A rental firm hires out camera drones to film crews and surveyors. Its units come back dusty, knocked and landed too hard, and they travel in crowded vans. It needs a folding hexacopter, ready to fly. One person must be able to unfold it in a field without tools or loose parts, and branch staff must be able to repair it with hex keys.

The firm keeps its present battery packs and camera plates, so both must fit. Flights are in dry weather from 0 to 40 °C, off grass, gravel and tarmac.

A small model-aircraft workshop will build 300 a year. It has no equipment for laying up or curing composites, and it can carry moulds for at most eight different pieces.

| Need | Target or limit |
| --- | --- |
| Payload | 1.5 kg, on four M3 screws from below, 70 × 82 mm apart |
| Room under the payload face, on the ground | at least 180 mm |
| Battery pack (given) | 22.2 V, 8 Ah, 58 × 150 × 66 mm, 1.24 kg |
| Drive power | 1,980 W in all |
| Full lift | 14 N from each rotor |
| Mass with pack, without payload | at most 4.0 kg |
| Span over turning rotors | at most 1.15 m |
| Folded, without payload | within 550 × 550 × 400 mm, standing on its own feet |
| Flight with full payload | at least 12 min |
| Landing with full payload | 1 m/s sink, no damage |
| Unfolding | at most 2 min, by hand |
| Folding life | 1,000 times |
| Changing a broken arm | at most 30 min |
| Works cost without pack | at most 1,100 euros |

# The design

**What the craft must carry**

I planned on 3.2 kg ready to fly, but the drawn pieces add up to about 3.6 kg. With payload that is 5.1 kg, or 50 N, against 6 × 14 = 84 N of full lift, a ratio of 1.7. Two cases size the structure: full thrust on an arm, and a 1 m/s landing.

**Rotors and folding**

1. **330 mm propellers, 350 mm from the centre.** Neighbouring shafts are also 350 mm apart, so tips pass with 20 mm between them, and the span is 700 + 330 = 1,030 mm. Propellers of 381 mm with the same gap need a 401 mm radius and span 1,183 mm, over the limit.

2. **Direct-drive outrunners, rated 0.36 N m and 330 W.** At 14 N the ideal power is 115 W, so about 200 W at the shaft. At roughly 5,900 rpm that takes 200 / 617 = 0.32 N m. No reducer is needed. Two 4 × 9 × 4 bearings carry each rotor.

3. **Arms fold down by 85°.** If they swung level through a right angle, the motors would sit √(109² + 241²) = 265 mm from the centre. No way of turning the craft then fits it inside 550 mm. Folded down, the arms hang beside the landing gear, with the blades about 40 mm off the floor. At 90° the side propellers would strike the legs. The blades are parked at 105° to their arms. Neighbouring blades cross about 107 mm from their hubs, and this skew sets them 57 mm apart there, against a 26 mm chord.

**Keeping thrust off the latch**

4. **The hinge is its own stop.** Thrust puts 14 × 0.241 = 3.4 N m on the pivot. It presses the arm socket's collar against the front faces of the hinge block, about 11.5 mm above the pivot, with some 290 N. Block and socket are milled 6061. Two flanged plastic bushes on a 4 mm shoulder screw take the reaction at about 11 MPa where the socket's ears back them, and about twice that in a 10 g landing.

5. **A sprung cross pin holds the arm up.** A loose locking pin would get lost in rental. This 5 mm steel pin slides in the block and wedges on two 6° noses, shallow enough to lock by friction and take up wear. Arm and rotor, about 0.22 kg, load it with at most 60 N at rest and 600 N in a 10 g landing. The spring gives 4.2 N shut and 6.7 N pulled back 5 mm, at 0.5 N/mm. Two knobs release it, and raising the arm snaps it home.

**Laminate chosen by price**

6. **Phenolic laminate for plates and tubes.** Bought carbon-fibre sheet and tube would be stronger and stiffer, but cost several times as much, and the cost limit decides. The 20 × 18 mm arm tube sees 14 × 200 = 2,800 N mm at the socket's mouth; over 270 mm³ that is 10 MPa. In a 10 g landing the 0.2 kg at its end brings up to 15 MPa the other way. Full thrust bends it about 2 mm at 7 GPa. Whether the craft flies steadily with that flexibility is still open.

7. **Two plates, 35 mm apart.** Each hinge block is screwed to both, so arm moments become forces in the plates' own plane. The plates are 1.5 mm above and 2 mm below.

8. **One clamp half, used 24 times.** Four glass-filled nylon halves hold each motor mount on its tube, so one mould serves. A peg in each half enters the tube and sets the motor upright.

9. **Nylon propellers, held by friction.** Solid PA6-GF30 suits simple moulds. I estimate 1.2 N m of grip against 0.44 N m peak torque, still to be tested. Clockwise rotors have left-hand threads, so a slipping propeller tightens its nut.

**Landing without tearing the hub**

10. **Splayed legs act as springs.** The 16 × 14 mm tubes lean out 20° and yield about 10 N/mm each. They stop 5.1 kg in about 13 mm, at roughly 10 g. Each leg then takes some 126 N; 126 × 97 / 166 = 74 MPa at its socket. All this needs skids that slide outwards freely. Friction stiffens the legs: at 0.2 the shock is already about 15 g, and past tan 20° = 0.36, as foam on tarmac can reach, they hardly yield. The skids need a smooth, hard sole, which isn't in the model yet, and drop tests on tarmac must show how hard the shock becomes.

11. **An aluminium brace under each pair.** Two legs bring 27 N m to a side. The bare 2 mm plate, 100 mm wide, would see 27,000 / 67 = 400 MPa and break. The 30 × 5 mm brace carries each leg's 13.6 N m into the hinge block between them, at 13,600 / (0.3 × 24.6 × 5²) = 74 MPa in shear, with two screw holes taken off its width.

**Pack, payload and leads**

12. **The pack slides in endways under the hub.** Four 90 mm columns leave 3 mm on each side of it and 6.5 mm under the power socket. Payload nuts sit 8 mm from the columns, so the payload hardly bends the tray. Straps and screw heads stand up to 1.65 mm below it, so 2 mm spacers are glued round the payload holes to seat a flat camera plate.

13. **Leads run inside the arms.** Outside they would snag. A slack loop in each hinge block feeds them over a 13.5 mm roller, which bends the 2.7 mm leads at three diameters' radius. At 1,980 W the pack gives 89 A, through a 110 A anti-spark plug. Each arm has its own 25 A fuse and plug. Speed controllers hang under the motors, leaving the hub for the boards.

**Making 300 a year**

- Plates, nut keepers and payload spacers: routed from sheet, with every feature cut straight through. Mount plates and keepers are 6061, the rest laminate.
- Tubes: sawn from stock, then drilled or slotted where needed.
- Hinge blocks, arm sockets, leg sockets and braces: milled 6061, anodised. Casting these four would take the moulds from seven to eleven, over the limit.
- Latch pins, knobs, rods, rollers, columns, propeller adapters, washers and nuts: turned from bar, some then milled or broached.
- Clamps, skid tees, propellers, foam sleeves and rubber caps: seven moulds.
- Latch springs: coiled from 0.5 mm stainless wire.
- Power board: etched FR4, then fitted with its sockets and fuses. The fuses and the 5 V converter are specified, but not modelled yet.
- Bought: motors, controllers, flight electronics, connectors, bushes and fasteners.

**Order of assembly and service**

1. Fit latch and socket to each hinge block; screw the keeper on round the pivot nut and set the pivot screw for 0.3 N m of drag.
2. Draw the leads through with plugs on, then clamp the tube and mount.
3. Screw braces, leg sockets, arms and columns to the lower plate.
4. Stack the boards, plug in the arms, close the hub.
5. Add legs, skids, tray and propellers; plug the pack in last.

To change an arm, take off the upper plate (24 screws), open the arm's lead tie, unplug it and remove its four lower screws.

Loose lock nuts would need spanners beside the hex keys, so aluminium keepers hold those on the hinges, and moulded pockets those on the skids. Mount bolts run into tapped 2 mm aluminium plates, and leg bolts into both walls of their sockets, tapped in one pass. Latch rods have 1.5 mm hex sockets. Weak thread locker lets a key undo them and a hand the knobs, and the cable ties open by hand.

**Check against the brief**

| Target | Verdict |
| --- | --- |
| Payload 1.5 kg, 70 × 82 mm | Pattern met, and 2 mm spacers keep a flat camera plate clear of the battery straps; strength in a hard landing to be tested |
| Room beneath, 180 mm | Met: 218 mm under the payload spacers |
| Given pack | Met in size and mass; each pack needs a matching anti-spark plug fitted. The firm has yet to agree to that, and to confirm that its packs can give 89 A |
| 1,980 W | Met by the motors' rating, 6 × 330 W; not yet shown for the arm plugs, which would carry 330 / 22.2 = 14.9 A of their 15 A |
| 14 N a rotor | To be tested; torque suffices on paper |
| 4.0 kg | About 3.6 kg on paper, with screws and leads; only a tenth below the limit, so a finished craft has to be weighed |
| Span 1.15 m | Met: 1.03 m |
| Folded size | Met: about 470 × 490 × 350 mm, blades parked, against 550 × 550 × 400 mm |
| 12 min | To be tested: 178 Wh × 0.8 / 630 W gives about 13.5 min at 3.6 kg |
| 1 m/s landing | To be tested; the legs have the least margin, and on tarmac they first need the sliding soles |
| 2 min unfolding, 1,000 folds | To be tested; it needs no tools, and the latch has no loose parts |
| Repair with hex keys | Met for arms, latches, legs, skids and rotors, at some extra cost: hex keys turn the screws and rods, the lock nuts can't turn, and the ties open by hand. Missed for the power board and the battery socket: the main leads between them are soldered, and a screwed joint for 110 A has still to be worked out; the model doesn't have one |
| 30 min arm change | To be tested; the 24 upper screws are the slow part |
| Eight moulds | Met: seven |
| Dry weather, 0 to 40 °C | To be tested, also off grass and gravel; the motors are open to dust for cooling |
| 1,100 euros | Not costed; laminate, stock tube, shared clamps and bought drives serve it, but parts prices and milling times have to be added up before release |

Weak spots still open: flexible arms, and nylon blades whose tips may bend 10 mm at full thrust without the help of their spin. If they shake in flight, the tubes need thicker walls and the blades more depth. The arm plugs, rated at 15 A continuous, only match the motors' rating: held at full throttle, one could overheat behind its 25 A fuse and stop a rotor above the crew. Hovering with payload takes just 630 / (6 × 22.2) = 4.7 A through each, so they may stay if they stand a full-throttle run on a whole pack at 40 °C. Otherwise larger plugs, and wider holes to draw them through, must replace them.

design.py (build123d, millimetres) builds the pieces and their assembly, and ends with product, the parts list, where each made piece names the folder of its shop programs. Its other words: bodies: what moves as one, the first standing still; joins: how the copies of a body hold; joints: a tree, each at 0 in the pose drawn; after: joints that move first; holds_by: the pair that keeps a setting, or hand, or load; stops: copies that meet at the end of a range; springs: their two ends; cables: drawn only; order: each copy with the way it comes from, and how far; show: about six seconds of the product at work; carries: the load of its use; yearly: how many are made in a year; spec: the ratings, loads, sizes and flows of such a product; drives: what moves each axis; tools: tool points with their payload; balances: it walks, flies, swims or balances. Part 1 of 3:

FILE: design.py
from math import acos, atan2, cos, degrees, hypot, pi, radians, sin, tan

from build123d import *


# ---- Layout
ARMS = 6
ARM_STEP = 360 / ARMS
MOTOR_RADIUS = 350
PLATE_GAP = 35
UPPER_T = 1.5
LOWER_T = 2
FOLD = 85  # degrees from flight to transport
PROP_PARKED = 105  # blades to their arm: set so, all six arms fold together

# ---- Holes and threads
M25, M25_PITCH, M25_CLEAR = 2.5, 0.45, 2.7
M3, M3_PITCH, M3_CLEAR = 3, 0.5, 3.2
M4, M4_PITCH = 4, 0.7
DRILL_POINT = 140
EDGE = 0.3  # broken edge
LEAD_IN = 0.5

# ---- Hub plates
HUB_SIDE = 92  # centre to a side
HUB_CORNER = 100  # centre to an arm's flat
PLATE_ROUND = 3
TABS = (190, 100)  # the lower plate's leg tabs, over all
SIGHT_AT, SIGHT_D = 85.5, 16  # round window over each latch spring
TIE_SLOT_W = 2.5
TIE_SLOT_OFFSET = 15
EDGE_SLOT_AT, EDGE_SLOT_L = 86.5, 12
INNER_SLOT_AT, INNER_SLOT_L = 59.5, 9
STRAP_SLOT, STRAP_SLOT_GRID = (22, 5), (53, 83)
UPPER_PATTERN_TURN = 30
MAST_HOLES = (-70, -77.5)
STACK_GRID = 30.5  # standard flight-stack pattern
GROMMET_HOLE, GROMMET_BORE, GROMMET_D, GROMMET_LIP = 25, 19, 31, 2

# ---- Tubes: outside, inside, length
ARM_D, ARM_BORE, ARM_L = 20, 18, 260
LEG_D, LEG_BORE, LEG_L = 16, 14, 300
SKID_D, SKID_BORE, SKID_L = 10, 8, 330
LEAD_SLOT, LEAD_SLOT_AT = (19, 10), 285  # lead exit under the arm
STRIP_WALL, STRIP_LIP = 0.6, 1  # rubber edging of that slot
PEG_D, PEG_HOLE = 2, 2.1  # the clamps' pegs set the motor upright on the tube
TUBE_SCREW_X, TUBE_SCREW_HOLE = 14, 2.6  # from the pivot; the screw's tip sets the tube in its socket

# ---- Hinge: x along the arm and z up, from the pivot
PIVOT_RADIUS = 109
PIVOT_DROP = 7  # under the tube's axis
BLOCK_W = 26
BLOCK_BACK = -37
BLOCK_TOP, BLOCK_BOTTOM = PIVOT_DROP + PLATE_GAP / 2, PIVOT_DROP - PLATE_GAP / 2
BLOCK_SCREWS_X, BLOCK_SCREW_Y = (-33, -18), 9.5
BLOCK_TAP, BLOCK_DRILL = 7.2, 8.4
BRIDGE_T, BRIDGE_BOTTOM = 3.5, 6.5  # seat of the spring; the leads pass under it
CHANNEL_W, CHANNEL_END, CHANNEL_ROUND = 12.5, -14.5, 3.25
FORK_W = 19
FORK_FLARE_AT, FORK_FLARE = 4.5, 15  # lead-in for the ears
CHEEK_R = 6
CHEEK_PAD = (7, 19)  # front face that takes the thrust, from and to
CHEEK_SHOULDER = -8
STOP_ROUND = 1.6
WINDOW, WINDOW_AT, WINDOW_ROUND = (12, 15), -27, 3
PIVOT_D, PIVOT_L, PIVOT_PLAY = 4, 25, 0.01  # shoulder screw: it ends inside the far cheek, so that its nut draws the cheeks in
PIVOT_HEAD, PIVOT_NECK, PIVOT_STUD = (7, 3, 2), (2.2, 1.5), 7  # diameter, height and key; diameter and length; length with the neck
BUSH_D, BUSH_L, BUSH_FLANGE = 5.5, 6, (9.5, 0.75)  # flanged plain bush in each ear
BUSH_GRIP, BUSH_PLAY, FORK_PLAY = 0.04, 0.03, 0.04  # in the ear, on the screw, and between the cheeks until the screw is set
KEEPER, KEEPER_WINDOW, KEEPER_T, KEEPER_SCREW_X = (11, 9.6), (3, 5.6), 1.5, -9.5  # lies round the pivot's nut, so that it can't turn
ROLLER_D, ROLLER_BORE, ROLLER_L = 13.5, 5.7, 10.6  # the leads bend round it at three diameters' radius
COLLAR_BACK, COLLAR_T, COLLAR_ROUND = 7, 3, 1
SOCKET_D, SOCKET_END = 23, 41
SOCKET_BORE, SOCKET_FLOOR = 20.1, 1.5  # takes a stock 20 mm tube
SOCKET_LEAD_HOLE, SOCKET_LEAD_DEPTH = 15, 1.8  # passes an XT30 plug
LEAD_BUSH_BORE, LEAD_BUSH_FLANGE, LEAD_BUSH_GRIP = 11, (17.5, 1), 0.3  # guards the leads in that hole
KEEL_W, KEEL_DROP, KEEL_RAMP, KEEL_ROUND = 9, 19, 12, 4.2
PINCH_X, PINCH_DROP = (27, 36), 15.5
SLIT_W, SLIT_SAW, SLIT_END = 1, 50, 27
EAR_SPAN, EAR_GAP = FORK_W - 2 * BUSH_FLANGE[1] - FORK_PLAY, 11
EAR_R = SOCKET_D / 2 - PIVOT_DROP
NOSE_TIP, NOSE_ROOT, NOSE_T, EAR_CREST, EAR_ROUND = -12, -6, 2, 2, 4.2
NOSE_SLOPE = 6  # the sprung pin wedges on it and locks itself

# ---- Latch
LATCH_X, LATCH_Z = -10, 11
LATCH_TRAVEL = 5
LATCH_TAKE_UP = 1.5  # the slot runs on so far, for scatter and wear
LATCH_D, LATCH_PLAY = 5, 0.1
WITNESS_AT, WITNESS = (-6.5, 14.5), (1.5, 0.3)  # a dimple that the knob covers only when the pin is home
LATCH_L = BLOCK_W + 0.4
LATCH_STUD = 7
LATCH_FLAT, LATCH_FLAT_W = 2, 7  # seat of the spring
RELIEF_W, M3_RELIEF_D = 1.2, 2.3
KNOB_D, KNOB_L, KNOB_NECK_D, KNOB_NECK_L = 12, 8, 8, 2
ROD_D, ROD_L, ROD_STUD, ROD_RELIEF_D = 3, 27, 4.5, 1.9
ROD_KEY, ROD_KEY_DRILL = (1.5, 2), (1.55, 3)  # hex socket: flats and depth, and the hole that it is broached in
SPRING_D, SPRING_WIRE, SPRING_COILS, SPRING_FREE = 4.6, 0.5, 16, 30
SPRING_SEAT = BLOCK_BACK + BRIDGE_T
SPRING_L = LATCH_X - LATCH_FLAT - SPRING_SEAT

# ---- Motor mount: x along the arm from the rotor's axis
MOUNT_W = 30
MOUNT_BOLTS = (49, 25)
MOTOR_PLATE_T, MOUNT_PLATE_T = 2, 2
MOTOR_PLATE_D = 41
MOTOR_PLATE_BACK, MOTOR_PLATE_TIP = (-28, -30), (32, 35.5)  # at the corners, on the centre line
LOOP_SLOT, LOOP_SLOT_SPAN, LOOP_SLOT_W = (29.5, 30.5), 16, 6  # passes a sleeved 3.5 mm bullet connector
SHAFT_OPENING = 9
MOTOR_SLOTS = ((19, 25), (16, 19))  # hole spacings that the straight and the slanted slots take
MOUNT_PLATE_L = 56
MOUNT_SLOT_L = 34
MOUNT_HOLES = ((-13, 9), (0, 6), (13, 9))  # place and size
CLAMP_T, CLAMP_H, CLAMP_GAP, CLAMP_ROUND, CLAMP_DRAFT = 6, 13.75, 0.6, 1.2, 1
CLAMP_POCKET, CLAMP_POCKET_AT, CLAMP_PIN_DRAFT = (2.6, 4, 3.2), 7.5, 0.7  # cored out under the plate

# ---- Motor, 3508 outrunner: z up from its mounting face
MOTOR_D, MOTOR_H = 42, 25
MOTOR_CROSS = 25  # four M3
BASE_D, BASE_T, FOOT_REACH, FIN_W, FIN_PITCH = 33, 4.5, 20, 2, 5
BASE_VENT_D, BASE_VENT_AT = 6, 11.5
BOOT, BOOT_END, BOOT_Z = (8, 8.4, 3.6), 23.5, 3.4  # sleeve where the leads leave
BEARING_BORE, BEARING_D, BEARING_W, BEARING_Z = 4, 9, 4, (1.5, 14.5)  # 684ZZ
INNER_RING_D = 5.6  # the bell's boss stands on the upper inner ring, and the clip's washer lies under the lower one
CARRIER_D, CARRIER_BORE = 12, 7.5
STATOR_D, STATOR_H, STATOR_Z, TEETH = 35, 8, 8.5, 12
YOKE_D, TOOTH_W, SHOE_T, SHOE_GAP = 17, 2.4, 1.2, 2
COIL_R, COIL_W, COIL_END = (9.2, 15.6), (4.4, 7.4), 2.2
POLES, AIR_GAP, MAGNET_GAP, MAGNET_H = 16, 0.4, 1.4, 9
BELL_BOTTOM, BELL_BORE, BELL_ROOF, BELL_CROWN = 5.5, 39.6, 20.5, (3.5, 2)
BELL_SKIRT = (0.8, 2)  # bevel at the lower rim
BELL_HUB_D, BELL_HUB_Z = 18, 19.2
BELL_WINDOWS, BELL_WINDOW_D, BELL_WINDOW_AT = 7, 11, 15.3
SHAFT_D, SHAFT_STUB, SHAFT_TAIL = 4, 2, 0.6
CLIP_GROOVE, CLIP_D, CLIP_T, CLIP_Z = 3.2, 7, 0.6, 0.4

# ---- Adapter and propeller
PROP_HOLES = 12  # between the two side holes
PROP_BORE, PROP_SIDE_HOLE = 4, 3  # the standard hub of a 13 inch propeller
ADAPTER_T, LOBE_R, LOBE_ROUND = 5.5, 4.4, 2.2
ADAPTER_COUNTERBORE = (5.8, 3.1)
PILOT_DEPTH = 2.5
STUD_L, STUD_PLAIN_D, STUD_PLAIN_L, STUD_RELIEF_D, STUD_RELIEF_W = 14, 3.95, 4.8, 3, 1.5
PROP_WASHER_D, PROP_WASHER_T, PROP_WASHER_BORE = 16, 2, 4.1
NUT_D, NUT_BAND, NUT_WAIST, NUT_H = 12.5, 4, (10, 12), 18
NUT_TAP, NUT_DRILL = 9, 10.5
TOMMY_D, TOMMY_Z = 2.5, 13.5
LEFT_GROOVE, LEFT_DIMPLE = (0.8, 0.3), (1.5, 0.5)  # marks of the left-hand thread, round the nut and in the stud's tip
PROP_PITCH = 140
PROP_HUB = (28, 17, 4.5)
BLADE_EDGE = 0.6  # trailing land
BLADE_NOSE = 0.06  # the round nose's share of the chord
# Radius, leading edge, trailing edge, thickness, share of the full pitch angle; as thick as a nylon blade must be
BLADE = ((14, 8.5, -8.5, PROP_HUB[2], 0), (19, 8.5, -9, 4.5, 0.1), (26, 9, -11, 4.4, 0.3), (36, 10, -15, 4.2, 0.62), (48, 11, -18.5, 3.9, 0.9),
         (62, 11.5, -20.5, 3.6, 1), (80, 11.5, -19.5, 3.2, 1), (100, 11, -17, 2.7, 1), (120, 10.5, -13.5, 2.2, 1), (138, 9, -10, 1.8, 1),
         (151, 8, -7.5, 1.5, 1), (159, 7, -6, 1.3, 1), (163, 5.5, -5, 1.1, 1), (165, 3.5, -3.5, 1, 1))
BLADE_CAMBER = 0.04

# ---- Speed controller: x toward its phase sockets, z away from the plate
ESC_L, ESC_W, ESC_H = 55, 19, 10
ESC_AT = -7.5  # from the rotor's axis
ESC_SKIN, ESC_ROUND = 0.4, 2.5
ESC_ROWS = ((-27.5, 7.5), (-24.5, ESC_H), (-11, ESC_H), (-8.5, 8.8), (-6, ESC_H), (13, ESC_H), (17, 7.8), (20.5, 7.8))  # place, height
BULLET_D, BULLET_PITCH, BULLET_Z = 4.6, 6.6, 4.2  # 3.5 mm bullet connectors, mated
ESC_LEAD_Y, ESC_LEAD_Z = 5.5, 3.4
FERRITE_D, FERRITE_BORE, FERRITE_L = 8, 4, 4  # ring on the signal lead
ESC_PCB, ESC_DECKS = 1, (ESC_SKIN, 6.4)  # logic and power board
ESC_CAP_D, ESC_CAP_L, ESC_CAP_AT = 7.6, 12, -17.5
MOSFET, SPREADER, SPREADER_AT = (5, 6, 1), (18, 14, 1.2), 3.5
TIES_AT, TIE_W, TIE_T, TIE_HEAD = (-3.5, 10.5), 2.5, 1, (4.7, 5, 3.6)
TIE_TAB = (2.5, 4, 1)  # opens the tie by hand; its length counts from the head's middle

# ---- Landing gear: z along the leg
LEG_X, LEG_Y, LEG_SPLAY = 77, 36, 20
LEG_SEAT = 9  # brace to the tube's end
LEG_FLANGE_X, LEG_FLANGE_W, LEG_FLANGE_ROUND = (-11.5, 14.5), 27, 3
LEG_SOCKET_D, LEG_SOCKET_FLATS, LEG_SOCKET_L, LEG_SOCKET_BORE = 21, 20, 24, 16.1
LEG_SCREWS_X, LEG_SCREW_Y = (-5, 11), 10
LEG_BOLT_AT = 13  # from the tube's end
BRACE, BRACE_T, BRACE_X = (30, 99), 5, 79  # under each tab: takes the legs' moment into the hinge block between them
BRACE_SIGHT_D, BRACE_WINDOW_D = 12, 14
TEE_L, TEE_SLEEVE_D, TEE_SOCKET_D, TEE_H, TEE_SEAT = 28, 14, 20, 28, 7
TEE_WING, TEE_WING_H, TEE_SLIT = 5.2, 17, 1.2
TEE_BOLT_Y, TEE_BOLT_Z, TEE_BOSS_D, TEE_BOSS_L, TEE_DRAFT = 10.7, 11, 6, 14, 1.5
TEE_NUT_BAR, TEE_NUT_POCKET = (27.6, 8.6, 9), (6.3, 5.2, 2)  # across the tee's inner side: its pockets stop the nuts from turning
FOAM_D, FOAM_BORE, FOAM_GROOVE, FOAM_GROOVE_R = 19, 9.6, 1.2, 1.8
LONG_FOAM, SHORT_FOAM, LONG_FOAM_AT = (98, 6), (43, 3), 102  # length, bands
CAP_D, CAP_BORE, CAP_L, CAP_END = 13, 9.7, 13, 2
LEG_REACH = LEG_SEAT + LEG_L + TEE_SEAT

# ---- Battery carrier
COLUMN_D, COLUMN_L, COLUMN_GRID = 6, 90, (70, 98)
COLUMN_TAP, COLUMN_DRILL = 8, 10
BATTERY_PLATE, BATTERY_PLATE_T = (80, 110), 1.5
BATTERY_PAD = (50, 100, 1.5)
PAYLOAD_SPACER = (7, 2)  # diameter and height: keeps a flat camera plate clear of straps and screw heads
PAYLOAD_GRID = (70, 82)  # four M3 for a gimbal or camera plate, beside the pack and next to the columns
PRESS_NUT, PRESS_NUT_SHANK, PRESS_NUT_GRIP = (5.6, 1.5), (4.2, 1.4), 0.06  # diameter and height of each
BATTERY, BATTERY_ROUND = (58, 150, 66), 4
STRAP_W, STRAP_T, STRAP_PITCH, STRAP_SLOT_W = 20, 1.5, 50, 2.5

# ---- Electronics
BOARD_SIDE, BOARD_T, BOARD_ROUND = 42, 1.6, 2
BOARD_TAB_END, BOARD_TAB_W = 66, 16  # one toward each arm, for its plug and its lead tie
LEAD_TIE_AT, LEAD_TIE_HOLE = 62, 3
STANDOFF_AF, STANDOFF_L = 5.5, 8
DAMPER_D, DAMPER_L, DAMPER_STUD, DAMPER_TAP = 7, 10, 5, 5.5
MAIN_PAD_X, MAIN_HOLE = 5, 4.8
BOARD_PLUG_Y, BOARD_PLUG_H = 34, 4.3
PLUG_GRIP = 0.04
XT30_AT, XT30_PITCH, XT30_HOLE, XT30_LUG, XT30_LUG_HOLE = 33.5, 5, 1.9, (5, 5.5), 1  # XT30PW socket: its pins, and its lugs from them
XT30, XT30_FACE, XT30_NOSE, XT30_PLUG_L = (5, 10, 5.2), 8, (8.8, 4, 6), 11.5
SERVO_PLUG, SERVO_AT, SERVO_Z, SERVO_WALL = (8, 2.7, 14), 13, 3.2, 0.5  # keyed three-way servo plug
FC_W, FC_ROUND, FC_SOCKET, FC_SOCKET_AT = 36, 3, (4, 4.6, 3), 16
SUPPLY_TURN, PAYLOAD_TURN, RECEIVER_TURN, COMPASS_TURN = 90, 210, 270, 330  # where the flight controller's small sockets face
RECEIVER, RECEIVER_Y = (12, 19, 4.5), -70
AERIAL_HOLDER, AERIAL_SCREW_X = (44, 8, 8), 5
AERIAL_X, AERIAL_D, AERIAL_L, AERIAL_SPLAY = 18, 3.2, 70, 45
COMPASS, COMPASS_SADDLE, COMPASS_AT, COMPASS_LEAD_TIE_AT = (5, 12, 20), 1, 180, 75  # down the first leg, far from the motors' current
QS8, QS8_Y, QS8_FOOT, QS8_SCREW_X = (32, 22, 16), 54, 7, 20
QS8_NOSE, QS8_PITCH = (28, 12, 12), 15
MAIN_WIRE, BRANCH_WIRE, PHASE_WIRE, CORE_WIRE = 6.3, 2.7, 2.2, 1.2  # 8, 16, 18 and 26 AWG
SIGNAL_WIRE, LINK_WIRE, COAX = 1.5, 2, 1.1
WIRE_PITCH = XT30_PITCH / 2
BUNDLE_W = XT30_PITCH + BRANCH_WIRE

# ---- Heights above the floor
SKID_Z = FOAM_D / 2
BRACE_Z = SKID_Z + LEG_REACH * cos(radians(LEG_SPLAY))
LOWER_Z = BRACE_Z + BRACE_T
DECK_Z = LOWER_Z + LOWER_T
ARM_Z = DECK_Z + PLATE_GAP / 2
UPPER_Z = DECK_Z + PLATE_GAP
TRAY_Z = LOWER_Z - COLUMN_L
PACK_Z = TRAY_Z + BATTERY_PAD[2]
BOARD_Z = DECK_Z + STANDOFF_L
FC_Z = BOARD_Z + BOARD_T + DAMPER_L
TUBE_START = PIVOT_RADIUS + COLLAR_BACK + SOCKET_FLOOR

UP = (Align.CENTER, Align.CENTER, Align.MIN)
DOWN = (Align.CENTER, Align.CENTER, Align.MAX)
CUT = Mode.SUBTRACT


def polar(r, angle):
    return r * cos(radians(angle)), r * sin(radians(angle))


def corners(x, y):
    """The four points of a centred x by y pattern."""
    return [(i * x / 2, j * y / 2) for i in (-1, 1) for j in (-1, 1)]


def sharp(sketch, near):
    """The corners of a sketch nearest to the given points."""
    return [sketch.vertices().sort_by_distance((*p, 0))[0] for p in near]


def rims(part, radius):
    return part.edges().filter_by(GeomType.CIRCLE).filter_by(lambda e: abs(e.radius - radius) < 0.001)


def tapped_hole(d, pitch, tap, drill):
    """A blind tapped hole with its drilled run-out, from z = 0 down."""
    core = (d - pitch) / 2
    with BuildPart() as hole:
        with BuildSketch(Plane.XZ):
            Polygon((0, 0), (0, -drill - core / tan(radians(DRILL_POINT / 2))), (core, -drill), (core, -tap), (d / 2, -tap), (d / 2, 0), align=None)
        revolve(axis=Axis.Z)
    return hole.part


BLOCK_SCREWS = [(x, side * BLOCK_SCREW_Y) for x in BLOCK_SCREWS_X for side in (-1, 1)]
LEG_SCREWS = [(x, side * LEG_SCREW_Y) for x in LEG_SCREWS_X for side in (-1, 1)]


def hub_outline(tabs):
    with BuildSketch() as outline:
        RegularPolygon(HUB_SIDE, ARMS, major_radius=False)
        RegularPolygon(HUB_CORNER, ARMS, major_radius=False, rotation=ARM_STEP / 2, mode=Mode.INTERSECT)
        if tabs:
            Rectangle(*TABS)
        fillet(outline.vertices(), PLATE_ROUND)
        with PolarLocations(SIGHT_AT, ARMS):
            Circle(SIGHT_D / 2, mode=CUT)
        with PolarLocations(PIVOT_RADIUS, ARMS), Locations(*BLOCK_SCREWS):
            Circle(M25_CLEAR / 2, mode=CUT)
    return outline.sketch


def make_upper_plate():
    with BuildPart() as plate:
        with BuildSketch():
            add(hub_outline(tabs=False))
            for at, length in ((EDGE_SLOT_AT, EDGE_SLOT_L), (INNER_SLOT_AT, INNER_SLOT_L)):
                with PolarLocations(at, ARMS, ARM_STEP / 2), GridLocations(0, 2 * TIE_SLOT_OFFSET, 1, 2):
                    SlotOverall(length, TIE_SLOT_W, rotation=90, mode=CUT)
            with Locations(Rot(Z=UPPER_PATTERN_TURN)):
                with GridLocations(*STRAP_SLOT_GRID, 2, 2):
                    SlotOverall(*STRAP_SLOT, mode=CUT)
                with Locations(*corners(*COLUMN_GRID[::-1]), *[(x, 0) for x in MAST_HOLES]):
                    Circle(M3_CLEAR / 2, mode=CUT)
        extrude(amount=UPPER_T)
    return plate.part


def make_lower_plate():
    edge_slots = [p for p in (Rot(Z=ARM_STEP * (k + 0.5)) * Pos(EDGE_SLOT_AT, side * TIE_SLOT_OFFSET) for k in range(ARMS) for side in (-1, 1))
                  if abs(p.position.Y) > TABS[1] / 2]
    with BuildPart() as plate:
        with BuildSketch():
            add(hub_outline(tabs=True))
            with Locations(*edge_slots):
                SlotOverall(EDGE_SLOT_L, TIE_SLOT_W, rotation=90, mode=CUT)
            with GridLocations(*STRAP_SLOT_GRID[::-1], 2, 2):
                SlotOverall(*STRAP_SLOT, rotation=90, mode=CUT)
            with Locations(*corners(*COLUMN_GRID), *corners(STACK_GRID, STACK_GRID)):
                Circle(M3_CLEAR / 2, mode=CUT)
            with Locations(*[(side * (LEG_X + x), end * LEG_Y + y) for side in (-1, 1) for end in (-1, 1) for x, y in LEG_SCREWS]):
                Circle(M25_CLEAR / 2, mode=CUT)
            with Locations(*[(side * x, y) for side in (-1, 1) for x, y in ((QS8_SCREW_X, QS8_Y), (AERIAL_SCREW_X, -EDGE_SLOT_AT))]):
                Circle(M25_CLEAR / 2, mode=CUT)
            Circle(GROMMET_HOLE / 2, mode=CUT)
        extrude(amount=LOWER_T)
    return plate.part


def make_battery_plate():
    with BuildPart() as plate:
        with BuildSketch():
            RectangleRounded(*BATTERY_PLATE, PLATE_ROUND)
            with GridLocations(*COLUMN_GRID, 2, 2):
                Circle(M3_CLEAR / 2, mode=CUT)
            with GridLocations(BATTERY[0] + STRAP_SLOT_W, STRAP_PITCH, 2, 2):
                SlotCenterToCenter(STRAP_W + 1, STRAP_SLOT_W, rotation=90, mode=CUT)
            with GridLocations(*PAYLOAD_GRID, 2, 2):
                Circle(PRESS_NUT_SHANK[0] / 2, mode=CUT)
        extrude(amount=BATTERY_PLATE_T)
    return plate.part


def make_payload_spacer():
    with BuildPart() as spacer:
        with BuildSketch():
            Circle(PAYLOAD_SPACER[0] / 2)
            Circle(M3_CLEAR / 2, mode=CUT)
        extrude(amount=PAYLOAD_SPACER[1])
    return spacer.part


def make_motor_plate():
    (back, tail), (front, tip), half = MOTOR_PLATE_BACK, MOTOR_PLATE_TIP, MOUNT_W / 2
    with BuildLine() as loop:
        ThreePointArc((LOOP_SLOT[0], -LOOP_SLOT_SPAN / 2), (LOOP_SLOT[1], 0), (LOOP_SLOT[0], LOOP_SLOT_SPAN / 2))
    with BuildPart() as plate:
        with BuildSketch() as outline:
            with BuildLine():
                Line((back, -half), (front, -half))
                ThreePointArc((front, -half), (tip, 0), (front, half))
                Line((front, half), (back, half))
                ThreePointArc((back, half), (tail, 0), (back, -half))
            make_face()
            Circle(MOTOR_PLATE_D / 2)
            fillet(outline.vertices().filter_by(lambda v: abs(abs(v.Y) - half) < 0.01), PLATE_ROUND)
            SlotArc(loop.edge(), LOOP_SLOT_W, mode=CUT)
            Circle(SHAFT_OPENING / 2, mode=CUT)
            for turn, (least, most) in zip((0, 45), MOTOR_SLOTS):
                with PolarLocations((least + most) / 4, 4, turn):
                    SlotCenterToCenter((most - least) / 2, M3_CLEAR, mode=CUT)
            with GridLocations(*MOUNT_BOLTS, 2, 2):
                Circle(M25_CLEAR / 2, mode=CUT)
        extrude(amount=MOTOR_PLATE_T)
    return plate.part


def make_mount_plate():
    with BuildPart() as plate:
        with BuildSketch():
            RectangleRounded(MOUNT_PLATE_L, MOUNT_W, PLATE_ROUND)
            with GridLocations(0, ESC_W + TIE_SLOT_W, 1, 2):
                SlotOverall(MOUNT_SLOT_L, TIE_SLOT_W, mode=CUT)
            for x, d in MOUNT_HOLES:
                with Locations((x, 0)):
                    Circle(d / 2, mode=CUT)
            with GridLocations(*MOUNT_BOLTS, 2, 2):
                Circle(M25 / 2, mode=CUT)  # tapped
        extrude(amount=MOUNT_PLATE_T)
    return plate.part


PEG_HOLES = [MOTOR_RADIUS - TUBE_START + end * MOUNT_BOLTS[0] / 2 for end in (-1, 1)]
TUBE_SCREW_AT = PIVOT_RADIUS + TUBE_SCREW_X - TUBE_START


def make_arm_tube():
    with BuildPart() as tube:
        with BuildSketch(Plane.YZ):
            Circle(ARM_D / 2)
            Circle(ARM_BORE / 2, mode=CUT)
        extrude(amount=ARM_L)
        with BuildSketch(), Locations((LEAD_SLOT_AT - TUBE_START, 0)):
            SlotOverall(*LEAD_SLOT)
        extrude(amount=-ARM_D, mode=CUT)
        with Locations(*[(x, 0, 0) for x in PEG_HOLES]):
            Cylinder(PEG_HOLE / 2, 2 * ARM_D, mode=CUT)
        with Locations(Pos(X=TUBE_SCREW_AT) * Rot(X=-90)):
            Cylinder(TUBE_SCREW_HOLE / 2, ARM_D, align=UP, mode=CUT)
    return tube.part


def make_leg_tube():
    with BuildPart() as tube:
        Cylinder(LEG_D / 2, LEG_L, align=DOWN)
        Cylinder(LEG_BORE / 2, LEG_L, align=DOWN, mode=CUT)
        with Locations(Pos(Z=-LEG_BOLT_AT) * Rot(X=90)):
            Cylinder(M3_CLEAR / 2, 2 * LEG_D, mode=CUT)
    return tube.part


def make_skid_tube():
    with BuildPart() as tube:
        Cylinder(SKID_D / 2, SKID_L)
        Cylinder(SKID_BORE / 2, SKID_L, mode=CUT)
    return tube.part


# ======== Folding hinge
def folded(x, z):
    """Where a point of the socket lies when the arm is down."""
    return polar(hypot(x, z), degrees(atan2(z, x)) - FOLD)


def block_side():
    """A cheek from the side: its front pad stops the arm in flight, the step under the pivot when folded."""
    pad = (COLLAR_BACK, CHEEK_PAD[0])
    leaves = polar(CHEEK_R, degrees(atan2(pad[1], pad[0]) - acos(CHEEK_R / hypot(*pad))))
    step_top = folded((CHEEK_R**2 - EAR_R**2) ** 0.5, -EAR_R)
    step_foot = (step_top[0] + (step_top[1] - BLOCK_BOTTOM) / tan(radians(FOLD)), BLOCK_BOTTOM)
    with BuildSketch() as side:
        with BuildLine():
            Polyline(leaves, pad, (COLLAR_BACK, CHEEK_PAD[1]), (CHEEK_SHOULDER, BLOCK_TOP), (BLOCK_BACK, BLOCK_TOP), (BLOCK_BACK, BLOCK_BOTTOM), step_foot, step_top)
            ThreePointArc(step_top, (0, -CHEEK_R), leaves)
        make_face()
        fillet(sharp(side, [step_top]), STOP_ROUND)
        fillet(sharp(side, [(COLLAR_BACK, CHEEK_PAD[1])]), PLATE_ROUND)
        with Locations((WINDOW_AT, PIVOT_DROP)):
            RectangleRounded(*WINDOW, WINDOW_ROUND, mode=CUT)
        with Locations((LATCH_X + (LATCH_TAKE_UP - LATCH_TRAVEL) / 2, LATCH_Z - LATCH_PLAY / 2)):  # the wedged pin bears on the slot's upper flank
            SlotOverall(LATCH_TRAVEL + LATCH_TAKE_UP + LATCH_D, LATCH_D + LATCH_PLAY, mode=CUT)
        Circle(PIVOT_D / 2, mode=CUT)
    return side.sketch


def block_channel(start):
    """The room between the cheeks from above, wider where the ears swing, and flared where they enter."""
    far = COLLAR_BACK + 2 * CHANNEL_ROUND + 2
    half = [(CHANNEL_END, FORK_W / 2), (FORK_FLARE_AT, FORK_W / 2), (far, FORK_W / 2 + (far - FORK_FLARE_AT) * tan(radians(FORK_FLARE)))]
    with BuildSketch() as room:
        Polygon(*[(x, -y) for x, y in half], *half[::-1], align=None)
        fillet(room.vertices(), CHANNEL_ROUND)
        with Locations((start / 2, 0)):
            RectangleRounded(-start, CHANNEL_W, CHANNEL_ROUND)
    return room.sketch


def make_hinge_block():
    thread = tapped_hole(M25, M25_PITCH, BLOCK_TAP, BLOCK_DRILL)
    with BuildPart() as block:
        with BuildSketch(Plane.XZ):
            add(block_side())
        extrude(amount=BLOCK_W / 2, both=True)
        with BuildSketch(Plane.XY.offset(BRIDGE_BOTTOM)):
            add(block_channel(SPRING_SEAT))
        extrude(amount=PLATE_GAP, mode=CUT)
        with BuildSketch(Plane.XY.offset(BRIDGE_BOTTOM)):
            add(block_channel(BLOCK_BACK - CHANNEL_W / 2))
        extrude(amount=-PLATE_GAP, mode=CUT)
        with Locations(Pos(BLOCK_BACK, 0, LATCH_Z) * Rot(Y=90)):
            Cylinder(M3_CLEAR / 2, 2 * BRIDGE_T + 2, mode=CUT)
        chamfer(rims(block, PIVOT_D / 2).sort_by(Axis.Y)[-1], EDGE)
        with Locations(*[Pos(WITNESS_AT[0], side * BLOCK_W / 2, WITNESS_AT[1]) * Rot(X=90 * side) for side in (-1, 1)]):
            Cylinder(WITNESS[0] / 2, WITNESS[1], align=UP, mode=CUT)
        with Locations(Pos(KEEPER_SCREW_X, -BLOCK_W / 2, 0) * Rot(X=90)):
            Cylinder(M25 / 2, BLOCK_W / 2, align=DOWN, mode=CUT)
        with Locations(Pos(Z=BLOCK_TOP), Pos(Z=BLOCK_BOTTOM) * Rot(X=180)), Locations(*BLOCK_SCREWS):
            add(thread, mode=CUT)
    return block.part


def on_nose(x):
    """A point of the wedge under the latch pin."""
    return x, LATCH_Z - LATCH_D / 2 / cos(radians(NOSE_SLOPE)) + (x - LATCH_X) * tan(radians(NOSE_SLOPE))


def socket_side():
    """The socket from the side: the nose is a wedge under the latch pin, and the ramp below it pushes the pin back."""
    top, bottom, keel = PIVOT_DROP + SOCKET_D / 2, -EAR_R, PIVOT_DROP - KEEL_DROP
    root, tip = on_nose(NOSE_ROOT), on_nose(NOSE_TIP)
    chin = (NOSE_TIP, tip[1] - NOSE_T)
    ramp = polar(EAR_R, degrees(atan2(chin[1], chin[0]) + acos(EAR_R / hypot(*chin))))
    keel_start = COLLAR_BACK + COLLAR_T + 1
    with BuildSketch() as side:
        with BuildLine():
            Polyline((0, bottom), (keel_start, bottom), (keel_start + KEEL_RAMP, keel), (SOCKET_END, keel), (SOCKET_END, top), (EAR_CREST, top),
                     root, tip, chin, ramp)
            RadiusArc(ramp, (0, bottom), -EAR_R)
        make_face()
        fillet(sharp(side, [root, (keel_start, bottom), (EAR_CREST, top)]), EAR_ROUND)
        fillet(sharp(side, [chin]), NOSE_T)
    return side.sketch


def socket_barrel():
    with BuildSketch() as barrel:
        Circle(SOCKET_D / 2)
        with Locations((0, -KEEL_DROP / 2)):
            Rectangle(KEEL_W, KEEL_DROP)
        fillet(sharp(barrel, [(side * KEEL_W / 2, -SOCKET_D / 2) for side in (-1, 1)]), KEEL_ROUND)
    return barrel.sketch


SLIT_CENTRE_Z = PIVOT_DROP - ARM_D / 2 + 1 - SLIT_SAW / 2


def make_arm_socket():
    axis = Plane.YZ.shift_origin((0, 0, PIVOT_DROP))
    with BuildPart() as socket:
        with BuildSketch(axis.offset(COLLAR_BACK)):
            RectangleRounded(BLOCK_W, SOCKET_D, COLLAR_ROUND)
        extrude(amount=COLLAR_T)
        with BuildSketch(axis.offset(COLLAR_BACK + COLLAR_T)):
            add(socket_barrel())
        extrude(amount=SOCKET_END - COLLAR_BACK - COLLAR_T)
        with BuildSketch(axis.offset(COLLAR_BACK)):
            Rectangle(EAR_SPAN, SOCKET_D)
            Rectangle(EAR_GAP, SOCKET_D, mode=CUT)
        extrude(amount=NOSE_TIP - COLLAR_BACK)
        with BuildSketch(Plane.XZ):
            add(socket_side())
        extrude(amount=BLOCK_W, both=True, mode=Mode.INTERSECT)
        with BuildSketch(axis.offset(COLLAR_BACK + SOCKET_FLOOR)):
            Circle(SOCKET_BORE / 2)
        extrude(amount=SOCKET_END, mode=CUT)
        chamfer(rims(socket, SOCKET_BORE / 2).sort_by(Axis.X)[-1], LEAD_IN)
        with Locations(axis.offset(COLLAR_BACK + SOCKET_FLOOR)):
            Cylinder(SOCKET_LEAD_HOLE / 2, SOCKET_LEAD_DEPTH, align=DOWN, mode=CUT)
        with Locations(Rot(X=90)):
            Cylinder(BUSH_D / 2, BLOCK_W, mode=CUT)
        mouths = rims(socket, BUSH_D / 2).sort_by(Axis.Y)
        chamfer([mouths[0], mouths[-1]], EDGE)
        with Locations(Pos(TUBE_SCREW_X, 0, PIVOT_DROP) * Rot(X=-90)):
            Cylinder(M25 / 2, SOCKET_D, align=UP, mode=CUT)
        with BuildSketch(Plane.XZ), Locations((SLIT_END + SLIT_SAW / 2, SLIT_CENTRE_Z)):
            SlotCenterToCenter(SLIT_SAW, SLIT_SAW)
        extrude(amount=SLIT_W / 2, both=True, mode=CUT)
        with Locations(*[Pos(x, 0, PIVOT_DROP - PINCH_DROP) * Rot(X=-90) for x in PINCH_X]):
            Cylinder(M25_CLEAR / 2, KEEL_W, align=UP, mode=CUT)
            Cylinder(M25 / 2, KEEL_W, align=DOWN, mode=CUT)
    return socket.part


def make_nut_keeper():
    """It lies on a cheek, its origin on the pivot."""
    with BuildPart() as keeper:
        with BuildSketch():
            with Locations((KEEPER_SCREW_X + KEEPER[0] / 2, 0)):
                SlotCenterToCenter(*KEEPER)
            SlotCenterToCenter(*KEEPER_WINDOW, mode=CUT)
            with Locations((KEEPER_SCREW_X, 0)):
                Circle(M25_CLEAR / 2, mode=CUT)
        extrude(amount=KEEPER_T)
    return keeper.part


def make_lead_roller():
    """It turns on the ends of the two bushes, between the ears."""
    with BuildPart() as roller:
        Cylinder(ROLLER_D / 2, ROLLER_L)
        chamfer(rims(roller, ROLLER_D / 2), EDGE)
        Cylinder(ROLLER_BORE / 2, ROLLER_L, mode=CUT)
    return roller.part


def make_latch_pin():
    end = LATCH_L / 2 + LATCH_STUD
    with BuildPart() as pin:
        with BuildSketch(Plane.XZ):
            Polygon((0, 0), (LATCH_D / 2, 0), (LATCH_D / 2, LATCH_L / 2 - EDGE), (LATCH_D / 2 - EDGE, LATCH_L / 2), (M3_RELIEF_D / 2, LATCH_L / 2),
                    (M3_RELIEF_D / 2, LATCH_L / 2 + RELIEF_W), (M3 / 2, LATCH_L / 2 + RELIEF_W), (M3 / 2, end - EDGE), (M3 / 2 - EDGE, end), (0, end), align=None)
        revolve(axis=Axis.Z)
        mirror(about=Plane.XY)
        with Locations((-LATCH_FLAT - LATCH_D / 2, 0, 0)):
            Box(LATCH_D, LATCH_D, LATCH_FLAT_W, mode=CUT)
        with Locations(Rot(Y=90)):
            Cylinder(M25 / 2, 2 * LATCH_D, mode=CUT)
    return pin.part


def make_latch_knob():
    with BuildPart() as knob:
        Cylinder(KNOB_NECK_D / 2, KNOB_NECK_L, align=UP)
        with Locations((0, 0, KNOB_NECK_L)):
            Cylinder(KNOB_D / 2, KNOB_L - KNOB_NECK_L, align=UP)  # knurled
        chamfer(rims(knob, KNOB_D / 2), LEAD_IN)
        Cylinder(M3 / 2, KNOB_L, align=UP, mode=CUT)
    return knob.part


def make_latch_rod():
    with BuildPart() as rod:
        with BuildSketch(Plane.XZ):
            Polygon((0, -ROD_L), (ROD_D / 2 - EDGE, -ROD_L), (ROD_D / 2, EDGE - ROD_L), (ROD_D / 2, 0), (ROD_RELIEF_D / 2, 0), (ROD_RELIEF_D / 2, RELIEF_W),
                    (M25 / 2, RELIEF_W), (M25 / 2, ROD_STUD - EDGE), (M25 / 2 - EDGE, ROD_STUD), (0, ROD_STUD), align=None)
        revolve(axis=Axis.Z)
        with Locations((0, 0, -ROD_L)):
            Cylinder(ROD_KEY_DRILL[0] / 2, ROD_KEY_DRILL[1], align=UP, mode=CUT)
        with BuildSketch(Plane.XY.offset(-ROD_L)):
            RegularPolygon(ROD_KEY[0] / 2, 6, major_radius=False)
        extrude(amount=ROD_KEY[1], mode=CUT)
    return rod.part


def make_latch_spring():
    with BuildPart() as spring:
        Cylinder(SPRING_D / 2, SPRING_L, align=UP)
        Cylinder(SPRING_D / 2 - SPRING_WIRE, SPRING_L, align=UP, mode=CUT)
    return spring.part


def clamp_pins():
    """The bolt holes and the cored pockets."""
    with BuildPart() as pins:
        with BuildSketch(Plane.XY.offset(CLAMP_GAP / 2)), GridLocations(0, MOUNT_BOLTS[1], 1, 2):
            Circle(M25_CLEAR / 2)
        extrude(amount=CLAMP_H - CLAMP_GAP / 2, taper=-CLAMP_PIN_DRAFT)
        with BuildSketch(Plane.XY.offset(CLAMP_H)), GridLocations(0, 2 * CLAMP_POCKET_AT, 1, 2):
            RectangleRounded(*CLAMP_POCKET[:2], CLAMP_ROUND / 2)
        extrude(amount=CLAMP_POCKET[2], dir=(0, 0, -1), taper=CLAMP_DRAFT)
    return pins.part


def make_tube_clamp():
    """One half of a clamp, its origin on the tube's axis."""
    with BuildPart() as clamp:
        with BuildSketch(Plane.XY.offset(CLAMP_H)):
            RectangleRounded(CLAMP_T, MOUNT_W, CLAMP_ROUND)
        extrude(amount=CLAMP_H - CLAMP_GAP / 2, dir=(0, 0, -1), taper=CLAMP_DRAFT)
        with Locations(Rot(Y=90)):
            Cylinder(ARM_D / 2, 2 * CLAMP_T, mode=CUT)
        with Locations((0, 0, ARM_BORE / 2)):
            Cylinder(PEG_D / 2, ARM_D - ARM_BORE, align=UP)
        chamfer(rims(clamp, PEG_D / 2).sort_by(Axis.Z)[0], EDGE)
        add(clamp_pins(), mode=CUT)
    return clamp.part


# ======== Landing gear and battery carrier
LEG_FACE = Plane(Rot(Y=LEG_SPLAY))  # the leg socket's face against the brace


def make_leg_socket():
    thread = tapped_hole(M25, M25_PITCH, BLOCK_TAP, BLOCK_DRILL)
    with BuildPart() as socket:
        with BuildSketch(Plane.XY.offset(-LEG_SEAT)):
            with Locations((sum(LEG_FLANGE_X) / 2, 0)):
                RectangleRounded(LEG_FLANGE_X[1] - LEG_FLANGE_X[0], LEG_FLANGE_W, LEG_FLANGE_ROUND)
        extrude(amount=2 * LEG_SEAT)
        split(bisect_by=LEG_FACE, keep=Keep.BOTTOM)
        with BuildSketch(Plane.XY.offset(-LEG_SEAT)):
            Circle(LEG_SOCKET_D / 2)
            Rectangle(2 * LEG_SOCKET_D, LEG_SOCKET_FLATS, mode=Mode.INTERSECT)
            Circle(LEG_SOCKET_BORE / 2, mode=CUT)
        extrude(amount=-LEG_SOCKET_L)
        chamfer(rims(socket, LEG_SOCKET_BORE / 2).sort_by(Axis.Z)[0], LEAD_IN)
        with Locations(Pos(Z=-LEG_SEAT - LEG_BOLT_AT) * Rot(X=90)):
            Cylinder(M3 / 2, 2 * LEG_SOCKET_D, mode=CUT)  # both walls are tapped in one pass
        with Locations(LEG_FACE), Locations(*[p for p in LEG_SCREWS if p[0] < 0]):
            add(thread, mode=CUT)
        with Locations(LEG_FACE), Locations(*[p for p in LEG_SCREWS if p[0] > 0]):
            Cylinder(M25 / 2, LEG_SEAT, align=DOWN, mode=CUT)
    return socket.part


def make_leg_brace():
    with BuildPart() as brace:
        with BuildSketch():
            RectangleRounded(*BRACE, PLATE_ROUND)
            with Locations((PIVOT_RADIUS - BRACE_X, 0)), Locations(*BLOCK_SCREWS):
                Circle(M25_CLEAR / 2, mode=CUT)
            with Locations((SIGHT_AT - BRACE_X, 0)):
                Circle(BRACE_SIGHT_D / 2, mode=CUT)
            with Locations((LEG_X - BRACE_X, -LEG_Y), (LEG_X - BRACE_X, LEG_Y)):
                with Locations(*LEG_SCREWS):
                    Circle(M25_CLEAR / 2, mode=CUT)
                with Locations((sum(LEG_SCREWS_X) / 2, 0)):
                    Circle(BRACE_WINDOW_D / 2, mode=CUT)
        extrude(amount=BRACE_T)
    return brace.part


def tee_body():
    """The tee's outside: the skid runs along y, the leg stands along z."""
    with BuildPart() as body:
        with Locations(Rot(X=90)):
            Cylinder(TEE_SLEEVE_D / 2, 2 * TEE_L)
        with BuildSketch(Plane.XZ):
            Polygon((0, 0), (TEE_SLEEVE_D / 2 - 1, 0), (TEE_SOCKET_D / 2, TEE_SEAT - 1), (TEE_SOCKET_D / 2, 2 * TEE_H), (0, 2 * TEE_H), align=None)
        revolve(axis=Axis.Z)
        with BuildSketch(Plane.YZ):
            Polygon((-TEE_L, 0), (TEE_L, 0), (TEE_L / 2, TEE_WING_H), (0, TEE_H), (-TEE_L / 2, TEE_WING_H), align=None)
        extrude(amount=TEE_WING / 2, both=True, taper=TEE_DRAFT)
        with BuildSketch(Plane.YZ), Locations((-TEE_BOLT_Y, TEE_BOLT_Z), (TEE_BOLT_Y, TEE_BOLT_Z)):
            Circle(TEE_BOSS_D / 2)
        extrude(amount=TEE_BOSS_L / 2, both=True, taper=TEE_DRAFT)
        with BuildSketch(Plane.YZ), Locations((0, TEE_BOLT_Z)):
            Rectangle(*TEE_NUT_BAR[:2])
        extrude(amount=TEE_NUT_BAR[2], dir=(-1, 0, 0), taper=TEE_DRAFT)
        with BuildSketch(Plane.YZ.offset(-TEE_NUT_BAR[2])), Locations((-TEE_BOLT_Y, TEE_BOLT_Z), (TEE_BOLT_Y, TEE_BOLT_Z)):
            Rectangle(*TEE_NUT_POCKET[:2])
        extrude(amount=TEE_NUT_POCKET[2], dir=(1, 0, 0), taper=TEE_DRAFT, mode=CUT)
        with BuildSketch(Plane.YZ):
            Rectangle(TEE_L, 2 * TEE_H)
        extrude(amount=TEE_SOCKET_D, both=True, taper=TEE_DRAFT, mode=Mode.INTERSECT)
    return body.part


def make_skid_tee():
    with BuildPart() as tee:
        add(tee_body())
        with Locations(Rot(X=90)):
            Cylinder(SKID_D / 2, 2 * TEE_L, mode=CUT)
        with Locations((0, 0, TEE_SEAT)):
            Cylinder(LEG_D / 2, TEE_H, align=UP, mode=CUT)
        Box(TEE_SLIT, 2 * TEE_L, 2 * TEE_H, align=UP, mode=CUT)  # the bolts draw this slit shut on leg and skid
        with Locations(*[Pos(0, side * TEE_BOLT_Y, TEE_BOLT_Z) * Rot(Y=90) for side in (-1, 1)]):
            Cylinder(M25_CLEAR / 2, 2 * TEE_BOSS_L, mode=CUT)
    return tee.part


def foam_sleeve(length, bands):
    with BuildPart() as sleeve:
        with BuildSketch(Plane.XZ) as wall:
            with Locations(((FOAM_D + FOAM_BORE) / 4, 0)):
                Rectangle((FOAM_D - FOAM_BORE) / 2, length)
            fillet(wall.vertices().group_by(Axis.X)[-1], FOAM_GROOVE_R)
            with Locations((FOAM_D / 2 - FOAM_GROOVE + FOAM_GROOVE_R, 0)), GridLocations(0, length / bands, 1, bands - 1):
                Circle(FOAM_GROOVE_R, mode=CUT)
        revolve(axis=Axis.Z)
    return sleeve.part


def make_long_sleeve():
    return foam_sleeve(*LONG_FOAM)


def make_short_sleeve():
    return foam_sleeve(*SHORT_FOAM)


def make_skid_cap():
    """Its origin lies where the tube ends."""
    with BuildPart() as cap:
        with Locations((0, 0, CAP_END)):
            Cylinder(CAP_D / 2, CAP_L, align=DOWN)
        fillet(cap.edges().group_by(Axis.Z)[-1], CAP_END)
        Cylinder(CAP_BORE / 2, CAP_L, align=DOWN, mode=CUT)
        chamfer(rims(cap, CAP_BORE / 2).sort_by(Axis.Z)[0], LEAD_IN)
    return cap.part


def make_column():
    thread = tapped_hole(M3, M3_PITCH, COLUMN_TAP, COLUMN_DRILL)
    with BuildPart() as column:
        Cylinder(COLUMN_D / 2, COLUMN_L, align=UP)
        chamfer(rims(column, COLUMN_D / 2), EDGE)
        with Locations(Pos(Z=COLUMN_L), Rot(X=180)):
            add(thread, mode=CUT)
    return column.part


# ======== Propeller and its adapter
def adapter_cross():
    with BuildSketch() as cross:
        Circle(LOBE_R)
        for k in range(4):
            with Locations(Rot(Z=90 * k) * Pos(X=PROP_HOLES / 2) * Rot(Z=180)):
                Circle(LOBE_R)
        fillet(sharp(cross, corners(2 * LOBE_R, 2 * LOBE_R)), LOBE_ROUND)
    return cross.sketch


def make_prop_adapter():
    top, plain = ADAPTER_T + STUD_L, ADAPTER_T + STUD_PLAIN_L
    with BuildPart() as adapter:
        extrude(adapter_cross(), amount=ADAPTER_T)
        with BuildSketch(Plane.XZ):
            Polygon((0, ADAPTER_T), (STUD_PLAIN_D / 2, ADAPTER_T), (STUD_PLAIN_D / 2, plain), (STUD_RELIEF_D / 2, plain), (STUD_RELIEF_D / 2, plain + STUD_RELIEF_W),
                    (M4 / 2, plain + STUD_RELIEF_W), (M4 / 2, top - LEAD_IN), (M4 / 2 - LEAD_IN, top), (0, top), align=None)
        revolve(axis=Axis.Z)
        Cylinder(SHAFT_D / 2, PILOT_DEPTH, align=UP, mode=CUT)
        with Locations((0, 0, ADAPTER_T)), PolarLocations(PROP_HOLES / 2, 4):
            CounterBoreHole(M3_CLEAR / 2, ADAPTER_COUNTERBORE[0] / 2, ADAPTER_COUNTERBORE[1], ADAPTER_T)
    return adapter.part


def make_left_adapter():
    with BuildPart() as adapter:
        add(make_prop_adapter())
        with Locations((0, 0, ADAPTER_T + STUD_L)):
            Cylinder(LEFT_DIMPLE[0] / 2, LEFT_DIMPLE[1], align=DOWN, mode=CUT)
    return adapter.part


def make_prop_washer():
    with BuildPart() as washer:
        Cylinder(PROP_WASHER_D / 2, PROP_WASHER_T, align=UP)
        chamfer(washer.edges().group_by(Axis.Z)[-1], LEAD_IN)
        Cylinder(PROP_WASHER_BORE / 2, PROP_WASHER_T, align=UP, mode=CUT)
    return washer.part


def nut_profile():
    waist = (NUT_WAIST[0] / 2, NUT_WAIST[1])
    with BuildSketch() as half:
        with BuildLine():
            Polyline((0, NUT_H), (0, 0), (NUT_D / 2, 0), (NUT_D / 2, NUT_BAND), waist, (NUT_WAIST[0] / 2.5, NUT_H), (0, NUT_H))
        make_face()
        fillet(sharp(half, [(NUT_WAIST[0] / 2.5, NUT_H)]), NUT_WAIST[0] / 2.5)
    return half.sketch


def make_bullet_nut():
    thread = tapped_hole(M4, M4_PITCH, NUT_TAP, NUT_DRILL)
    with BuildPart() as nut:
        with BuildSketch(Plane.XZ):
            add(nut_profile())
        revolve(axis=Axis.Z)
        with Locations(Rot(X=180)):
            add(thread, mode=CUT)
        with Locations(Pos(Z=TOMMY_Z) * Rot(X=90)):
            Cylinder(TOMMY_D / 2, 2 * NUT_D, mode=CUT)
    return nut.part


def make_left_nut():
    with BuildPart() as nut:
        add(make_bullet_nut())
        with BuildSketch(Plane.XZ), Locations((NUT_D / 2, NUT_BAND / 2)):
            Rectangle(2 * LEFT_GROOVE[1], LEFT_GROOVE[0])
        revolve(axis=Axis.Z, mode=CUT)
    return nut.part


def blade_line(row, side):
    """Points across a blade: the back (side 1) and the face (-1) from the end of the nose, or the camber line (0) from its tip."""
    r, lead, trail, thick, share = row
    slope, foil = share * PROP_PITCH / (2 * pi * r), min(1, 3 * share)
    points = []
    for u in (abs(side) * foil * BLADE_NOSE, 0.11, 0.2, 0.35, 0.55, 0.78, 1):
        y = lead + (trail - lead) * u
        depth = (1 - foil) * thick + foil * (2.6 * thick * u**0.5 * (1 - u) + BLADE_EDGE * u**3)
        mean = PROP_HUB[2] / 2 + slope * y + share * BLADE_CAMBER * (lead - trail) * 4 * u * (1 - u)
        points.append((y, mean + side * depth / 2))
    return points


def make_propeller_ccw():
    with BuildPart() as blade:
        for row in BLADE:
            back, face = blade_line(row, 1), blade_line(row, -1)[::-1]
            apex = 2 * Vector(blade_line(row, 0)[0]) - (Vector(back[0]) + Vector(face[-1])) / 2
            with BuildSketch(Plane.YZ.offset(row[0])):
                with BuildLine():
                    Spline(*back)
                    Line(back[-1], face[0])
                    Spline(*face)
                    Bezier(face[-1], apex, back[0])
                make_face()
        loft()
    with BuildPart() as propeller:
        Box(*PROP_HUB, align=UP)
        with PolarLocations(0, 2):
            add(blade.part)
        Cylinder(PROP_BORE / 2, 3 * PROP_HUB[2], mode=CUT)
        with GridLocations(PROP_HOLES, 0, 2, 1):
            Cylinder(PROP_SIDE_HOLE / 2, 3 * PROP_HUB[2], mode=CUT)
    return propeller.part


def make_propeller_cw():
    with BuildPart() as propeller:
        add(mirror(make_propeller_ccw(), about=Plane.XZ, mode=Mode.PRIVATE))
    return propeller.part


# ======== Power distribution board
def make_power_board():
    with BuildPart() as board:
        with BuildSketch() as outline:
            RegularPolygon(BOARD_SIDE, ARMS, major_radius=False, rotation=ARM_STEP / 2)
            with PolarLocations(BOARD_TAB_END / 2, ARMS):
                Rectangle(BOARD_TAB_END, BOARD_TAB_W)
            fillet(outline.vertices(), BOARD_ROUND)
            with GridLocations(STACK_GRID, STACK_GRID, 2, 2):
                Circle(M3_CLEAR / 2, mode=CUT)
            with GridLocations(2 * MAIN_PAD_X, 0, 2, 1):
                Circle(MAIN_HOLE / 2, mode=CUT)
            for r, apart, d in ((XT30_AT, XT30_PITCH, XT30_HOLE), (XT30_AT + XT30_LUG[0], 2 * XT30_LUG[1], XT30_LUG_HOLE), (LEAD_TIE_AT, BUNDLE_W + TIE_T, LEAD_TIE_HOLE)):
                with PolarLocations(r, ARMS), GridLocations(0, apart, 1, 2):
                    Circle(d / 2, mode=CUT)
        extrude(amount=BOARD_T)
    return board.part


# ======== Bought motor
def make_motor_base():
    with BuildPart() as base:
        with BuildSketch():
            Circle(BASE_D / 2)
            with PolarLocations(FOOT_REACH - FIN_PITCH, 4, 45), GridLocations(0, FIN_PITCH, 1, 2):
                Rectangle(2 * FIN_PITCH, FIN_W)
            with PolarLocations(BASE_VENT_AT, 4, 45):
                Circle(BASE_VENT_D / 2, mode=CUT)
            with PolarLocations(MOTOR_CROSS / 2, 4):
                Circle(M3 / 2, mode=CUT)
        extrude(amount=BASE_T)
        with Locations((BOOT_END - BOOT[0] / 2, 0, BOOT_Z)):
            Box(*BOOT)
        Cylinder(CARRIER_D / 2, BEARING_Z[1] + BEARING_W, align=UP)
        Cylinder(CARRIER_BORE / 2, MOTOR_H, align=UP, mode=CUT)
        Cylinder(BEARING_D / 2, BEARING_Z[0] + BEARING_W, align=UP, mode=CUT)
        with Locations((0, 0, BEARING_Z[1])):
            Cylinder(BEARING_D / 2, BEARING_W, align=UP, mode=CUT)
    return base.part


def make_motor_bearing():
    with BuildPart() as bearing:
        Cylinder(BEARING_D / 2, BEARING_W, align=UP)
        Cylinder(BEARING_BORE / 2, BEARING_W, align=UP, mode=CUT)
        with BuildSketch(Plane.XY, Plane.XY.offset(BEARING_W)):  # the shields lie below the rings
            Circle(BEARING_D / 2 - 0.7)
            Circle(INNER_RING_D / 2, mode=CUT)
        extrude(amount=EDGE, both=True, mode=CUT)
    return bearing.part


def make_motor_stator():
    with BuildPart() as stator:
        with BuildSketch(Plane.XY.offset(STATOR_Z)):
            Circle(STATOR_D / 2)
            Circle(STATOR_D / 2 - SHOE_T, mode=CUT)
            with PolarLocations(STATOR_D / 2, TEETH, 180 / TEETH):
                Rectangle(4 * SHOE_T, SHOE_GAP, mode=CUT)
            with PolarLocations((STATOR_D - SHOE_T) / 4, TEETH):
                Rectangle((STATOR_D - SHOE_T) / 2, TOOTH_W)
            Circle(YOKE_D / 2)
            Circle(CARRIER_D / 2, mode=CUT)
        extrude(amount=STATOR_H)
    return stator.part

def make_motor_windings():
    middle = STATOR_Z + STATOR_H / 2
    with BuildPart() as coil:
        for r, w in zip(COIL_R, COIL_W):
            with BuildSketch(Plane.YZ.offset(r)), Locations((0, middle)):
                RectangleRounded(w, STATOR_H + 2 * COIL_END, 0.4 * w)
        loft(ruled=True)
        with Locations((0, 0, middle)):
            Box(STATOR_D, TOOTH_W, STATOR_H, mode=CUT)
    with BuildPart() as windings:
        with BuildSketch(Plane.XY.offset(STATOR_Z - COIL_END - 0.5)):  # the wires that link the coils
            Circle(COIL_R[0] + 1)
            Circle(COIL_R[0] - 1, mode=CUT)
        extrude(amount=COIL_END)
        with PolarLocations(0, TEETH):
            add(coil.part)
    return windings.part


def make_motor_magnets():
    bottom = STATOR_Z + (STATOR_H - MAGNET_H) / 2
    with BuildPart() as magnets:
        with BuildSketch(Plane.XY.offset(bottom)):
            Circle(BELL_BORE / 2)
            Circle(STATOR_D / 2 + AIR_GAP, mode=CUT)
        extrude(amount=MAGNET_H + 1)
        with Locations((0, 0, bottom)), PolarLocations(BELL_BORE / 2, POLES):  # a spacer ring holds them apart
            Box(BELL_BORE / 4, MAGNET_GAP, MAGNET_H, align=UP, mode=CUT)
    return magnets.part


def make_motor_bell():
    with BuildPart() as bell:
        with BuildSketch(Plane.XZ):
            Polygon((SHAFT_D / 2, BELL_HUB_Z), (BELL_HUB_D / 2, BELL_HUB_Z), (BELL_HUB_D / 2, BELL_ROOF + 2), (BELL_BORE / 2 - 2, BELL_ROOF + 2), (BELL_BORE / 2, BELL_ROOF),
                    (BELL_BORE / 2, BELL_BOTTOM), (MOTOR_D / 2 - BELL_SKIRT[0], BELL_BOTTOM), (MOTOR_D / 2, BELL_BOTTOM + BELL_SKIRT[1]), (MOTOR_D / 2, MOTOR_H - BELL_CROWN[1]),
                    (MOTOR_D / 2 - BELL_CROWN[0], MOTOR_H), (SHAFT_D / 2, MOTOR_H), align=None)
        revolve(axis=Axis.Z)
        with BuildSketch(Plane.XY.offset(BELL_HUB_Z)):  # the boss that carries the rotor's weight
            Circle(INNER_RING_D / 2)
            Circle(SHAFT_D / 2, mode=CUT)
        extrude(amount=BEARING_Z[1] + BEARING_W - BELL_HUB_Z)
        with BuildSketch(Plane.XY.offset(BELL_ROOF + 0.5)), PolarLocations(BELL_WINDOW_AT + BELL_WINDOW_D / 2, BELL_WINDOWS):
            SlotCenterToCenter(BELL_WINDOW_D, BELL_WINDOW_D)
        extrude(amount=MOTOR_H, mode=CUT)
        with Locations((0, 0, BELL_HUB_Z)), PolarLocations(PROP_HOLES / 2, 4):
            Cylinder(M3 / 2, MOTOR_H, align=UP, mode=CUT)
    return bell.part


def make_motor_shaft():
    with BuildPart() as shaft:
        with Locations((0, 0, -SHAFT_TAIL)):
            Cylinder(SHAFT_D / 2 - 0.01, SHAFT_TAIL + MOTOR_H + SHAFT_STUB, align=UP)
        chamfer(shaft.edges().filter_by(GeomType.CIRCLE), EDGE)
        with BuildSketch(Plane.XY.offset(CLIP_Z)):
            Circle(SHAFT_D)
            Circle(CLIP_GROOVE / 2, mode=CUT)
        extrude(amount=CLIP_T, mode=CUT)
    return shaft.part


def make_motor_clip():
    """The retaining clip with its brass washer."""
    with BuildPart() as clip:
        with BuildSketch(Plane.XY.offset(CLIP_Z)):
            Circle(CLIP_D / 2)
            Circle(CLIP_GROOVE / 2, mode=CUT)
            with Locations((CLIP_D / 2, 0)):
                Rectangle(CLIP_D, CLIP_GROOVE - 0.6, mode=CUT)
        extrude(amount=CLIP_T)
        with BuildSketch(Plane.XY.offset(CLIP_Z + CLIP_T)):
            Circle(INNER_RING_D / 2)
            Circle(SHAFT_D / 2, mode=CUT)
        extrude(amount=BEARING_Z[0] - CLIP_Z - CLIP_T - 0.05)
    return clip.part


# ======== Bought speed controller
BULLETS = [(k * BULLET_PITCH, BULLET_Z) for k in (-1, 0, 1)]
ESC_LEADS = ((ESC_LEAD_Y, BRANCH_WIRE), (0, SIGNAL_WIRE), (-ESC_LEAD_Y, BRANCH_WIRE))


def esc_form(inset):
    with BuildPart() as form:
        for k, (x, high) in enumerate(ESC_ROWS):
            with BuildSketch(Plane.YZ.offset(x + inset * ((k == 0) - (k == len(ESC_ROWS) - 1)))), Locations((0, high / 2)):
                RectangleRounded(ESC_W - 2 * inset, high - 2 * inset, ESC_ROUND - inset)
        loft(ruled=True)
    return form.part


def make_controller_sleeve():
    body_end = ESC_ROWS[-1][0]
    with BuildPart() as sleeve:
        add(esc_form(0))
        add(esc_form(ESC_SKIN), mode=CUT)
        with BuildSketch(Plane.YZ.offset(body_end)), Locations(*BULLETS):
            Circle(BULLET_D / 2 + ESC_SKIN)
        extrude(amount=ESC_L / 2 - body_end)
        with BuildSketch(Plane.YZ.offset(body_end - 1)), Locations(*BULLETS):
            Circle(BULLET_D / 2)
        extrude(amount=ESC_L, mode=CUT)
        with BuildSketch(Plane.YZ.offset(-ESC_L / 2)):
            for y, d in ESC_LEADS:
                with Locations((y, ESC_LEAD_Z)):
                    Circle(d / 2 + 0.1)
        extrude(amount=1, mode=CUT)
    return sleeve.part
